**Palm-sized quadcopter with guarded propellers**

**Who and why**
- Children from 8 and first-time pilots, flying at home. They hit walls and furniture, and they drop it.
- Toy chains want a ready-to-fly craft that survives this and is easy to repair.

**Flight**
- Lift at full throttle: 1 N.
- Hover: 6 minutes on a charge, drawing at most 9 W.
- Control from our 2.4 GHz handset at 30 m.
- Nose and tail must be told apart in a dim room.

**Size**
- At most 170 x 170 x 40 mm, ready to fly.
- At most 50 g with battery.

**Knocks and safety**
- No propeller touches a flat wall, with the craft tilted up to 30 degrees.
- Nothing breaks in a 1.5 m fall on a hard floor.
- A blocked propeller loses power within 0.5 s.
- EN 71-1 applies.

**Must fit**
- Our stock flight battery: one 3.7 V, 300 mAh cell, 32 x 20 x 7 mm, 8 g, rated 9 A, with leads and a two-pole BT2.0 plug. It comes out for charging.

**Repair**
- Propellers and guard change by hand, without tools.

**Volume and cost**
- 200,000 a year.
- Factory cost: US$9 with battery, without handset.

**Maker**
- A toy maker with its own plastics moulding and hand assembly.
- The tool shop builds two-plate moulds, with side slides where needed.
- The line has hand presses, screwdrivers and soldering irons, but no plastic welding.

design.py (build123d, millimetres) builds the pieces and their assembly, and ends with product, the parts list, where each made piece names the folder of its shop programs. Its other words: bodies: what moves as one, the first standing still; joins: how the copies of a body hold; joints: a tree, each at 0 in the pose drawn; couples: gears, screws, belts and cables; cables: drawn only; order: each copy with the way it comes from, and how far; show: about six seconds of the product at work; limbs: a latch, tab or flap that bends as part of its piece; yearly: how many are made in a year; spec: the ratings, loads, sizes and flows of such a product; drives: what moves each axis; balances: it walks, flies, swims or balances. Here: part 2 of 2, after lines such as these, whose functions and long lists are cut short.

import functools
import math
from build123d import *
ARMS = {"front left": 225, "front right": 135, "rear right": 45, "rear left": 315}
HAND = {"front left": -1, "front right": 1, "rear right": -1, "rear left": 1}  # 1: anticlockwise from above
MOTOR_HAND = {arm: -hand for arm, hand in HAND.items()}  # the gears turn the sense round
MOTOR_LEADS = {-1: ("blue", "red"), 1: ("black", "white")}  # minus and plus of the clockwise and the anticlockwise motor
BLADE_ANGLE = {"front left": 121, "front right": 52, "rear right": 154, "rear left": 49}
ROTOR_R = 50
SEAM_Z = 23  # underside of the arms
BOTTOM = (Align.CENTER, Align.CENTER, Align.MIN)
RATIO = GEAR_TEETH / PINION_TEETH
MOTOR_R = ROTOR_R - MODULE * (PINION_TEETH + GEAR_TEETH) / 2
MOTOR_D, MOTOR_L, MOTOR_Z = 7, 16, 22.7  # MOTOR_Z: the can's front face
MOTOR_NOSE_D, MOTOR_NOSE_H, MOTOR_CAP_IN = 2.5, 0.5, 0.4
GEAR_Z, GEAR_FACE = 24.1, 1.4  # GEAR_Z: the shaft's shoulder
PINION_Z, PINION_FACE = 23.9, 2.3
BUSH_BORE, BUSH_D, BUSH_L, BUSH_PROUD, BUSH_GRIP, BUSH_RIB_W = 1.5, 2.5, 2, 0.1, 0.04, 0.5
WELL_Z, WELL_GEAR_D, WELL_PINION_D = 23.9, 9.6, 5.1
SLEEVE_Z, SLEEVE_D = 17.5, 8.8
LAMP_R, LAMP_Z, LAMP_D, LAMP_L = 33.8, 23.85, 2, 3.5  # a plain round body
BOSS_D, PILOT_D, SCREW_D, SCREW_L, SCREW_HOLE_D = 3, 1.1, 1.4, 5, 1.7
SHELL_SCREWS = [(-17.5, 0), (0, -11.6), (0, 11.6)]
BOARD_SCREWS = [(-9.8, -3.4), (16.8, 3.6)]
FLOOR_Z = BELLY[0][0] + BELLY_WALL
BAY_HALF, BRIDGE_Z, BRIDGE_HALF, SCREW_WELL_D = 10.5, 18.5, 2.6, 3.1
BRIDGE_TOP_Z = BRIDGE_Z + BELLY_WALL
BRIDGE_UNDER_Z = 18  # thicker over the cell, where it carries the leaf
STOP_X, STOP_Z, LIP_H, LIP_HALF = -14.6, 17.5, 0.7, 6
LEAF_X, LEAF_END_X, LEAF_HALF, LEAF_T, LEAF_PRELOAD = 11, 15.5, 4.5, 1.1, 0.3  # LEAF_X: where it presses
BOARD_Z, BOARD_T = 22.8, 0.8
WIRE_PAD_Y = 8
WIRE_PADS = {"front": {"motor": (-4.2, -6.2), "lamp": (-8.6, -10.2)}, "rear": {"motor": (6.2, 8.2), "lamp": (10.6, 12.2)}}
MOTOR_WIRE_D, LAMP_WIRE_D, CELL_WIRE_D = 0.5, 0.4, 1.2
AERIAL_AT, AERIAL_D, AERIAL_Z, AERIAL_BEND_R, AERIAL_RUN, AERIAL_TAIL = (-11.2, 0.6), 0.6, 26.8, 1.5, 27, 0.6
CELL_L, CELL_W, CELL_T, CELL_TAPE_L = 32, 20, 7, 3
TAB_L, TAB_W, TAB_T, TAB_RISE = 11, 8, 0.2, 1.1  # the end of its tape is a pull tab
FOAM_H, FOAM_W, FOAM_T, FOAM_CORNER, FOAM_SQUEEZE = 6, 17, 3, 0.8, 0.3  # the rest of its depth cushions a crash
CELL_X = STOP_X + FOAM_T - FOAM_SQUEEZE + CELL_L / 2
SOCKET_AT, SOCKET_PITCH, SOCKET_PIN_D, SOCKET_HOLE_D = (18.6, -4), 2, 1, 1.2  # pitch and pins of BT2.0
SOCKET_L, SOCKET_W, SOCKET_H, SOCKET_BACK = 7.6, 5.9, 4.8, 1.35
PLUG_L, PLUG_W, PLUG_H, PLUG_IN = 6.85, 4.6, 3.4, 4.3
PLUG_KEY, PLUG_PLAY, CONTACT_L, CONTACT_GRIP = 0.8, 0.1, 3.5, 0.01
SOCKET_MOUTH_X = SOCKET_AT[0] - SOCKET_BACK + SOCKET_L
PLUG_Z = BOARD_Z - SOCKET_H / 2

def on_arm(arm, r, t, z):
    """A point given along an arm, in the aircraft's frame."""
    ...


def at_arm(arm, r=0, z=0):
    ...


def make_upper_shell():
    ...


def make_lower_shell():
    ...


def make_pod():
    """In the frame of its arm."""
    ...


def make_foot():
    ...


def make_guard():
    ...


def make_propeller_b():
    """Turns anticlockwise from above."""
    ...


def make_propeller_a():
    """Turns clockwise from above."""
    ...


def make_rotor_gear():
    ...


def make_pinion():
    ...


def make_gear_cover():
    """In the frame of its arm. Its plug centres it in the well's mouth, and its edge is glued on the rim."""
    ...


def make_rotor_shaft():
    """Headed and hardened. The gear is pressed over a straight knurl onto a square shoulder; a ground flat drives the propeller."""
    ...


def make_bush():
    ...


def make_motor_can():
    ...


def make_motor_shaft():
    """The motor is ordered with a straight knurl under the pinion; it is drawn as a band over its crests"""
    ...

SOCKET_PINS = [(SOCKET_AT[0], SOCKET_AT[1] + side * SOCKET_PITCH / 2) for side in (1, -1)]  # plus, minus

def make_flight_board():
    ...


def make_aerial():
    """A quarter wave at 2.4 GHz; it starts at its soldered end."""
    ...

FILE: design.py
@functools.cache
def make_lamp():
    with BuildPart() as lamp:
        Cylinder(LAMP_D / 2, LAMP_L, align=BOTTOM)
        fillet(lamp.edges().group_by(Axis.Z)[-1], 0.9)
    return lamp.part


def make_battery():
    with BuildPart() as cell:
        with Locations((-CELL_TAPE_L / 2, 0)):
            Box(CELL_L - CELL_TAPE_L, CELL_W, CELL_T, align=BOTTOM)
        fillet(cell.edges().filter_by(Axis.X), 2)
        fillet(cell.faces().sort_by(Axis.X)[0].edges(), 0.8)
        with Locations(((CELL_L - CELL_TAPE_L) / 2, 0)):
            Box(CELL_TAPE_L, CELL_W - 4.5, CELL_T - 1, align=BOTTOM)  # the taped protection board
        with Locations(((CELL_L + TAB_L) / 2, 0, TAB_RISE)):
            Box(TAB_L, TAB_W, TAB_T, align=BOTTOM)
    return cell.part


def plug_section(play=0):
    """Two cut corners key it."""
    with BuildSketch(Plane.YZ) as section:
        Rectangle(PLUG_W + play, PLUG_H + play)
        chamfer(section.vertices().group_by(Axis.Y)[0], PLUG_KEY)
    return section.sketch


def make_battery_socket():
    """Hangs under the board; its origin is between its legs, and its mouth faces +x."""
    mouth = SOCKET_L - SOCKET_BACK
    with BuildPart() as socket:
        with Locations((mouth, 0, -SOCKET_H / 2)):
            Box(SOCKET_L, SOCKET_W, SOCKET_H, align=(Align.MAX, Align.CENTER, Align.CENTER))
        extrude(Pos(mouth - PLUG_IN, 0, -SOCKET_H / 2) * plug_section(PLUG_PLAY), PLUG_IN, dir=(1, 0, 0), mode=Mode.SUBTRACT)
        with BuildSketch(Plane.YZ.offset(mouth - PLUG_IN)):
            with Locations((-SOCKET_PITCH / 2, -SOCKET_H / 2), (SOCKET_PITCH / 2, -SOCKET_H / 2)):
                Circle(SOCKET_PIN_D / 2)
        extrude(amount=CONTACT_L)
        with GridLocations(0, SOCKET_PITCH, 1, 2):
            Cylinder(SOCKET_PIN_D / 2, 2, align=BOTTOM)
    return socket.part


def make_battery_plug():
    with BuildPart() as plug:
        extrude(plug_section(), PLUG_L, dir=(1, 0, 0))
        with Locations((PLUG_L, 0, 0)):
            Box(0.9, SOCKET_W - 0.1, SOCKET_H - 0.6, align=(Align.MAX, Align.CENTER, Align.CENTER))  # grip
        with BuildSketch(Plane.YZ):
            with GridLocations(SOCKET_PITCH, 0, 2, 1):
                Circle((SOCKET_PIN_D - CONTACT_GRIP) / 2)
        extrude(amount=CONTACT_L + 0.3, mode=Mode.SUBTRACT)
    return plug.part


def make_foam_pad():
    with BuildPart() as pad:
        with BuildSketch():
            RectangleRounded(FOAM_H, FOAM_W, FOAM_CORNER)
        extrude(amount=FOAM_T)
    return pad.part


@functools.cache
def make_screw():
    """A pan-head thread-forming screw with a cross recess."""
    with BuildPart() as screw:
        with BuildSketch(Plane.XZ):
            Polygon((0, -SCREW_L), (0.15, -SCREW_L), (SCREW_D / 2, 1.1 - SCREW_L), (SCREW_D / 2, 0), (1.35, 0), (1.35, 0.65), (0.95, 1.15), (0, 1.15), align=None)
        revolve(axis=Axis.Z)
        with Locations((0, 0, 1.15)):
            for turn in (0, 90):
                Box(1.4, 0.35, 1.2, rotation=(0, 0, turn), mode=Mode.SUBTRACT)
    return screw.part


def propeller_place(arm):
    return Location(on_arm(arm, ROTOR_R, 0, 0), (0, 0, BLADE_ANGLE[arm]))


def lamp_place(arm):
    return at_arm(arm, LAMP_R, LAMP_Z) * Rot(0, 90, 0)


if __name__ == "__main__":
    assembly = Compound(children=[
        Location() * make_upper_shell(),  # Upper shell-1
        Location() * make_lower_shell(),  # Lower shell-1
        Location() * make_guard(),  # Propeller guard-1
        *[at_arm(arm) * make_pod() for arm in ARMS],  # Motor pod
        *[at_arm(arm, MOTOR_R) * make_foot() for arm in ARMS],  # Foot
        *[propeller_place(arm) * make_propeller_a() for arm in ARMS if HAND[arm] < 0],  # Propeller A
        *[propeller_place(arm) * make_propeller_b() for arm in ARMS if HAND[arm] > 0],  # Propeller B
        *[at_arm(arm, ROTOR_R, GEAR_Z) * make_rotor_gear() for arm in ARMS],  # Rotor gear
        *[propeller_place(arm) * make_rotor_shaft() for arm in ARMS],  # Rotor shaft
        *[at_arm(arm, ROTOR_R, z) * make_bush() for z in (SLEEVE_Z - BUSH_PROUD, WELL_Z + BUSH_PROUD - BUSH_L) for arm in ARMS],  # Bush
        *[at_arm(arm, MOTOR_R, MOTOR_Z) * make_motor_can() for arm in ARMS],  # Motor can
        *[at_arm(arm, MOTOR_R, MOTOR_Z) * make_motor_shaft() for arm in ARMS],  # Motor shaft
        *[at_arm(arm, MOTOR_R, PINION_Z) * make_pinion() for arm in ARMS],  # Pinion
        *[at_arm(arm) * make_gear_cover() for arm in ARMS],  # Gear cover
        *[lamp_place(arm) * make_lamp() for arm in ARMS if "front" in arm],  # Front lamp
        *[lamp_place(arm) * make_lamp() for arm in ARMS if "rear" in arm],  # Rear lamp
        Pos(0, 0, BOARD_Z) * make_flight_board(),  # Flight board-1
        Pos(*AERIAL_AT, BOARD_Z - AERIAL_TAIL) * make_aerial(),  # Aerial-1
        Pos(*SOCKET_AT, BOARD_Z) * make_battery_socket(),  # Battery socket-1
        Pos(SOCKET_MOUTH_X - PLUG_IN, SOCKET_AT[1], PLUG_Z) * make_battery_plug(),  # Battery plug-1
        Pos(CELL_X, 0, FLOOR_Z) * make_battery(),  # Battery-1
        Location((STOP_X, 0, FLOOR_Z + CELL_T / 2), (0, 90, 0)) * make_foam_pad(),  # Foam pad-1
        *[Location((x, y, z), (180, 0, 0)) * make_screw() for places, z in ((BOARD_SCREWS, BOARD_Z), (SHELL_SCREWS, BRIDGE_Z)) for x, y in places],  # Screw
    ])


def wire(d, colour, points):
    """A cable through points of the airframe, each with the direction from the point before to the one after."""
    through = []
    for k, point in enumerate(points):
        before, here, after = (Vector(points[i]) for i in (max(k - 1, 0), k, min(k + 1, len(points) - 1)))
        way = sum(((b - a).normalized() for a, b in ((before, here), (here, after)) if (b - a).length), Vector())
        through.append(["airframe", list(point), [round(v, 3) for v in way.normalized()]])
    return {"d": d, "finish": f"{colour} plastic", "through": through}


def arm_wires(arm):
    """The motor's pair rises through the pod and passes the lamp; both pairs dive under the board at the arm's root."""
    pads = WIRE_PADS[arm.split()[0]]
    y = math.copysign(1, math.sin(math.radians(ARMS[arm])))
    abeam = 1 if ARMS[arm] % 180 == 45 else -1  # the side of the arm, in t, that faces the cheek
    wires = []
    for k, colour in enumerate(MOTOR_LEADS[MOTOR_HAND[arm]]):
        side = (1, -1)[k]
        way = [(MOTOR_R, 1.4 * side, MOTOR_Z - MOTOR_L + MOTOR_CAP_IN), (43.3, 1.1 * side, 6), (42, 0.7 * side, 5.7), (40.7, 0.5 * side, 6.4), (40.1, 0.45 * side, 8),
               (39.7, 0.45 * side, 13), (38.9, 0.6 * side, 19.5), (38, 1.5 * side, 22.6), (35.8, 2.2 * side, 23.45), (32, 2.2 * side, 23.45)]
        lane = (1.25, 0.65)[k]
        way += [(27, 1.6, 23.5) if side > 0 else (28, -0.6, 24.3), (22.5, lane, 23.5), (18.5, lane, 22.5), (15.5, lane, 22.1)]
        points = [on_arm(arm, r, t * abeam, z) for r, t, z in way]
        wires.append(wire(MOTOR_WIRE_D, colour, points + [[pads["motor"][k], y * WIRE_PAD_Y, BOARD_Z - MOTOR_WIRE_D / 2]]))
    for k, colour in enumerate(("black", "red")):
        lane = (-0.2, -0.9)[k]
        way = [(LAMP_R, (0.5, -0.5)[k], LAMP_Z), (29, lane, 23.4), (22.5, lane, 23.4), (18.5, lane, 22.5), (16, lane, 22.1)]
        points = [on_arm(arm, r, t * abeam, z) for r, t, z in way]
        wires.append(wire(LAMP_WIRE_D, colour, points + [[pads["lamp"][k], y * WIRE_PAD_Y, BOARD_Z - LAMP_WIRE_D / 2]]))
    return wires


def battery_wire(colour, pin_y):
    """From the cell's end in a loop under the tail to the back of the plug."""
    start, end, low = CELL_X + CELL_L / 2, SOCKET_MOUTH_X - PLUG_IN + PLUG_L, FLOOR_Z + 2.5
    radius = (PLUG_Z - low) / 2
    loop = [[round(end + 1.3 + radius * math.sin(a), 2), pin_y, round(low + radius * (1 - math.cos(a)), 2)] for a in (math.radians(30 * k) for k in range(7))]
    return wire(CELL_WIRE_D, colour, [[start, pin_y, low], *loop, [end, pin_y, PLUG_Z]])


def copies(piece, count=4):
    return [f"{piece}-{n + 1}" for n in range(count)]


def pairs(firsts, seconds, join):
    return [[first, second, join] for first, second in zip(firsts, seconds)]


MOTOR = "coreless motor 7 x 16, knurled shaft 1 x 3.5, 3.7 V, 1.4 A, 0.8 ohm, 17000 rpm/V, two of each hand"
BATTERY = "lithium polymer flight battery 702030, 3.7 V, 0.3 Ah, 30 C, with 9 A protection board, leads and pull tab"
PROPELLERS = ["Propeller A-1", "Propeller B-1", "Propeller A-2", "Propeller B-2"]
LAMPS = copies("Front lamp", 2) + copies("Rear lamp", 2)
SHELL = ["Upper shell-1"] * 8
UP, DOWN, AFT = [0, 0, 1], [0, 0, -1], [1, 0, 0]
ROTOR_RPM = 17500  # 46,000 at the loaded motor
THRUST = 0.25


def spin(turns):
    """Where each rotor stands after so many turns in its own sense."""
    return {f"{arm} rotor": 360 * HAND[arm] * n for arm, n in zip(ARMS, turns)}


product = {
    "name": "Mini quadcopter toy with propeller guard",
    "yearly": 200000,
    "pieces": {
        "Upper shell": {"folder": "upper_shell", "material": "ABS", "finish": "#c4161f paint"},
        "Lower shell": {"folder": "lower_shell", "material": "ABS", "finish": "black plastic"},
        "Propeller guard": {"folder": "guard", "material": "PP", "finish": "black plastic"},
        "Motor pod": {"folder": "pod", "material": "PC", "finish": "#5a4d42 clear plastic"},
        "Foot": {"folder": "foot", "material": "rubber", "finish": "black rubber"},
        "Propeller A": {"folder": "propeller_a", "material": "PA6", "finish": "#2c2c2c plastic"},
        "Propeller B": {"folder": "propeller_b", "material": "PA6", "finish": "#2c2c2c plastic"},
        "Rotor gear": {"folder": "rotor_gear", "material": "acetal (POM)", "finish": "white plastic"},
        "Pinion": {"folder": "pinion", "material": "PA6", "finish": "white plastic"},
        "Gear cover": {"folder": "gear_cover", "material": "ABS", "finish": "black plastic"},
        "Rotor shaft": {"folder": "rotor_shaft", "material": "stainless steel 420", "finish": "steel"},
        "Flight board": {"folder": "flight_board", "material": "FR4", "finish": "green"},
        "Aerial": {"folder": "aerial", "material": "phosphor bronze", "finish": "tin"},
        "Foam pad": {"folder": "foam_pad", "material": "foam", "finish": "black foam"},
        "Bush": {"bought": f"sintered bronze bush {BUSH_BORE} x {BUSH_D} x {BUSH_L}", "material": "sintered bronze, oil-soaked", "finish": "bronze", "grams": 0.07},
        "Motor can": {"bought": MOTOR, "material": "steel, nickel plated", "finish": "nickel", "grams": 2.7},
        "Motor shaft": {"bought": MOTOR, "material": "stainless steel", "finish": "steel", "grams": 0.1},
        "Front lamp": {"bought": "LED lamp 2 mm, red, 2 V 10 mA, on leads", "material": "epoxy", "finish": "red clear plastic", "grams": 0.05},
        "Rear lamp": {"bought": "LED lamp 2 mm, blue, 3 V 10 mA, on leads", "material": "epoxy", "finish": "#4a4cff plastic", "grams": 0.05},
        "Battery": {"bought": BATTERY, "material": "foil pouch, lithium polymer", "finish": "silver foil", "grams": 8},
        "Battery plug": {"bought": "BT2.0 plug, 2 poles, 9 A, for wire", "material": "nylon", "finish": "white plastic", "grams": 0.15},
        "Battery socket": {"bought": "BT2.0 socket, 2 poles, 9 A, right-angle legs", "material": "nylon", "finish": "white plastic", "grams": 0.2},
        "Screw": {"bought": f"TAPPING {SCREW_D}x{SCREW_L}"},
    },
    "bodies": {
        "airframe": ["Upper shell-1"],
        **{f"{arm} propeller": [PROPELLERS[k], f"Rotor gear-{k + 1}", f"Rotor shaft-{k + 1}"] for k, arm in enumerate(ARMS)},
        **{f"{arm} armature": [f"Motor shaft-{k + 1}", f"Pinion-{k + 1}"] for k, arm in enumerate(ARMS)},
    },
    "joins": [
        *pairs(copies("Bush", 8), SHELL, "press"),
        *pairs(copies("Motor can"), SHELL, "press"),
        *pairs(LAMPS, SHELL, "glue"),
        *pairs(copies("Gear cover"), SHELL, "glue"),
        *pairs(copies("Motor pod"), copies("Motor can"), "press"),  # this steadies the pod's foot; the two catches and its tongue hold it
        *pairs(copies("Motor pod"), SHELL, "snap"),
        *pairs(copies("Foot"), copies("Motor pod"), "press"),
        *pairs(["Propeller guard-1"] * 4, copies("Motor pod"), "press"),
        *pairs(copies("Rotor gear"), copies("Rotor shaft"), "press"),
        *pairs(PROPELLERS, copies("Rotor shaft"), "press"),
        *pairs(copies("Pinion"), copies("Motor shaft"), "press"),
        ["Aerial-1", "Flight board-1", "solder"],
        ["Battery socket-1", "Flight board-1", "solder"],
        ["Battery plug-1", "Battery socket-1", "press"],  # plugged in, and held by its contacts' grip
        ["Foam pad-1", "Lower shell-1", "glue"],
        ["Battery-1", "Lower shell-1", "snap"],  # the leaf gives as the cell rides over the lip
    ],
    "joints": [
        *[{"name": f"{arm} rotor", "type": "hinge", "on": "airframe", "moves": f"{arm} propeller", "at": on_arm(arm, ROTOR_R, 0, SEAM_Z), "axis": UP} for arm in ARMS],
        *[{"name": f"{arm} motor", "type": "hinge", "on": "airframe", "moves": f"{arm} armature", "at": on_arm(arm, MOTOR_R, 0, MOTOR_Z), "axis": UP} for arm in ARMS],
    ],
    "couples": [{"follows": f"{arm} motor", "drive": f"{arm} rotor", "ratio": -RATIO, "between": [f"Pinion-{k + 1}", f"Rotor gear-{k + 1}"]} for k, arm in enumerate(ARMS)],
    "limbs": [{"name": "cell leaf", "of": "Lower shell-1", "box": [[BRIDGE_HALF + 0.2, -LEAF_HALF - 0.5, FLOOR_Z + CELL_T - 1], [LEAF_END_X + 0.5, LEAF_HALF + 0.5, BRIDGE_TOP_Z + 0.5]],
               "at": [BRIDGE_HALF, 0, BRIDGE_UNDER_Z + LEAF_T / 2], "axis": [0, -1, 0], "range": [0, 6]}],
    # The motor gives 0.56 mN m an ampere, less 0.07 of friction: 0.64 at 1.26 A and 0.94 at 1.8 A, times the ratio and 0.9 for the mesh.
    "drives": [{"joint": f"{arm} rotor", "by": [f"Motor can-{k + 1}", f"Motor shaft-{k + 1}"], "rated": 0.0015, "peak": 0.0022, "speed": 6 * ROTOR_RPM, "brake": False} for k, arm in enumerate(ARMS)],
    "balances": True,
    # Rails: VBAT, 3.7 V, 5 A at full throttle and 7.2 A at the drives' peak, from the 9 A cell through its 9 A plug, socket J1 and a 2 milliohm shunt;
    # +3V0, 3 V and 30 mA, from regulator U4.
    # Current: amplifier U5 reads the shunt for controller U1, which holds the sum to 7.2 A by the motors' duty. A blocked rotor draws up to 4.6 A
    # in place of 1.26: at 1.7 A times the square of the lowest throttle more than the four throttles should draw, for 0.2 s (3 K in the motor),
    # U1 stops all four until the throttle is closed. No turning rotor gets less than 30% throttle.
    # Motors: VBAT, switched low by Q1 to Q4 (5 A each), with diodes D1 to D4 across them; a 0.5 mm pair runs through each arm to pads M1 to M4, where it is soldered.
    # The anticlockwise motors (white and black) drive propellers A, the clockwise ones (red and blue) propellers B.
    # Lamps: VBAT through a resistor each, switched by Q5; a 0.4 mm pair runs through each arm to pads D5 to D8.
    # Motion sensor U2 (I2C), radio U3 (SPI) with its aerial, and the cell's divider sit on the board with controller U1.
    # There is no brake, encoder or stop button: the controller cuts the motors at zero throttle, a blocked rotor or loss of the link.
    "cables": [*[cable for arm in ARMS for cable in arm_wires(arm)], battery_wire("red", SOCKET_PINS[0][1]), battery_wire("black", SOCKET_PINS[1][1])],
    "order": [
        {"put": ["Upper shell-1"]},
        {"put": copies("Bush", 8)[:4], "from": DOWN, "travel": 10},
        {"put": copies("Bush", 8)[4:], "from": UP, "travel": 10},
        {"put": copies("Rotor shaft"), "from": DOWN, "travel": 20},
        {"put": copies("Rotor gear"), "from": UP, "travel": 12},
        *[step for k, arm in enumerate(ARMS) for step in (
            {"group": f"{arm} motor", "steps": [{"put": [f"Motor can-{k + 1}", f"Motor shaft-{k + 1}"]}, {"put": [f"Pinion-{k + 1}"], "from": UP, "travel": 6}]},
            {"put": [f"@{arm} motor"], "from": DOWN, "travel": 15})],
        {"put": copies("Gear cover"), "from": UP, "travel": 12},
        {"put": LAMPS, "from": DOWN, "travel": 10},
        {"group": "board", "steps": [{"put": ["Flight board-1"]}, {"put": ["Battery socket-1"], "from": DOWN, "travel": 6}, {"put": ["Aerial-1"], "from": UP, "travel": 6}]},
        {"put": ["@board"], "from": DOWN, "travel": 15},
        {"put": copies("Screw", 5)[:2], "from": DOWN, "travel": 10},
        {"put": copies("Motor pod"), "from": DOWN, "travel": 20},
        {"put": copies("Foot"), "from": DOWN, "travel": 6},
        {"group": "belly", "steps": [{"put": ["Lower shell-1"]}, {"put": ["Foam pad-1"], "path": [[4, 0, 0], [0, 0, 16]]}]},
        {"put": ["@belly"], "from": DOWN, "travel": 25},
        {"put": copies("Screw", 5)[2:], "from": DOWN, "travel": 20},
        {"put": ["Propeller guard-1"], "from": UP, "travel": 20},
        {"put": PROPELLERS, "from": UP, "travel": 12},
        {"put": ["Battery-1"], "from": AFT, "travel": 45},
        {"put": ["Battery plug-1"], "from": AFT, "travel": 16},
    ],
    "show": [
        {"light": True, "seconds": 0.5},
        {"move": spin((1, 1, 1, 1)), "seconds": 1},
        {"move": spin((5, 5, 5, 5)), "seconds": 1.5, "steady": True},
        {"move": spin((7, 7, 9, 9)), "seconds": 1, "steady": True},
        {"move": spin((11, 9, 11, 13)), "seconds": 1, "steady": True},
        {"move": spin((15, 11, 15, 15)), "seconds": 1, "steady": True},
    ],
    "spec": {"size": [150, 150, 36], "grams": 43, "volts": 3.7, "watts": 9, "run_hours": 0.1, "rpm": ROTOR_RPM,
             "loads": [{"on": propeller, "newtons": THRUST, "way": UP} for propeller in PROPELLERS]},
}
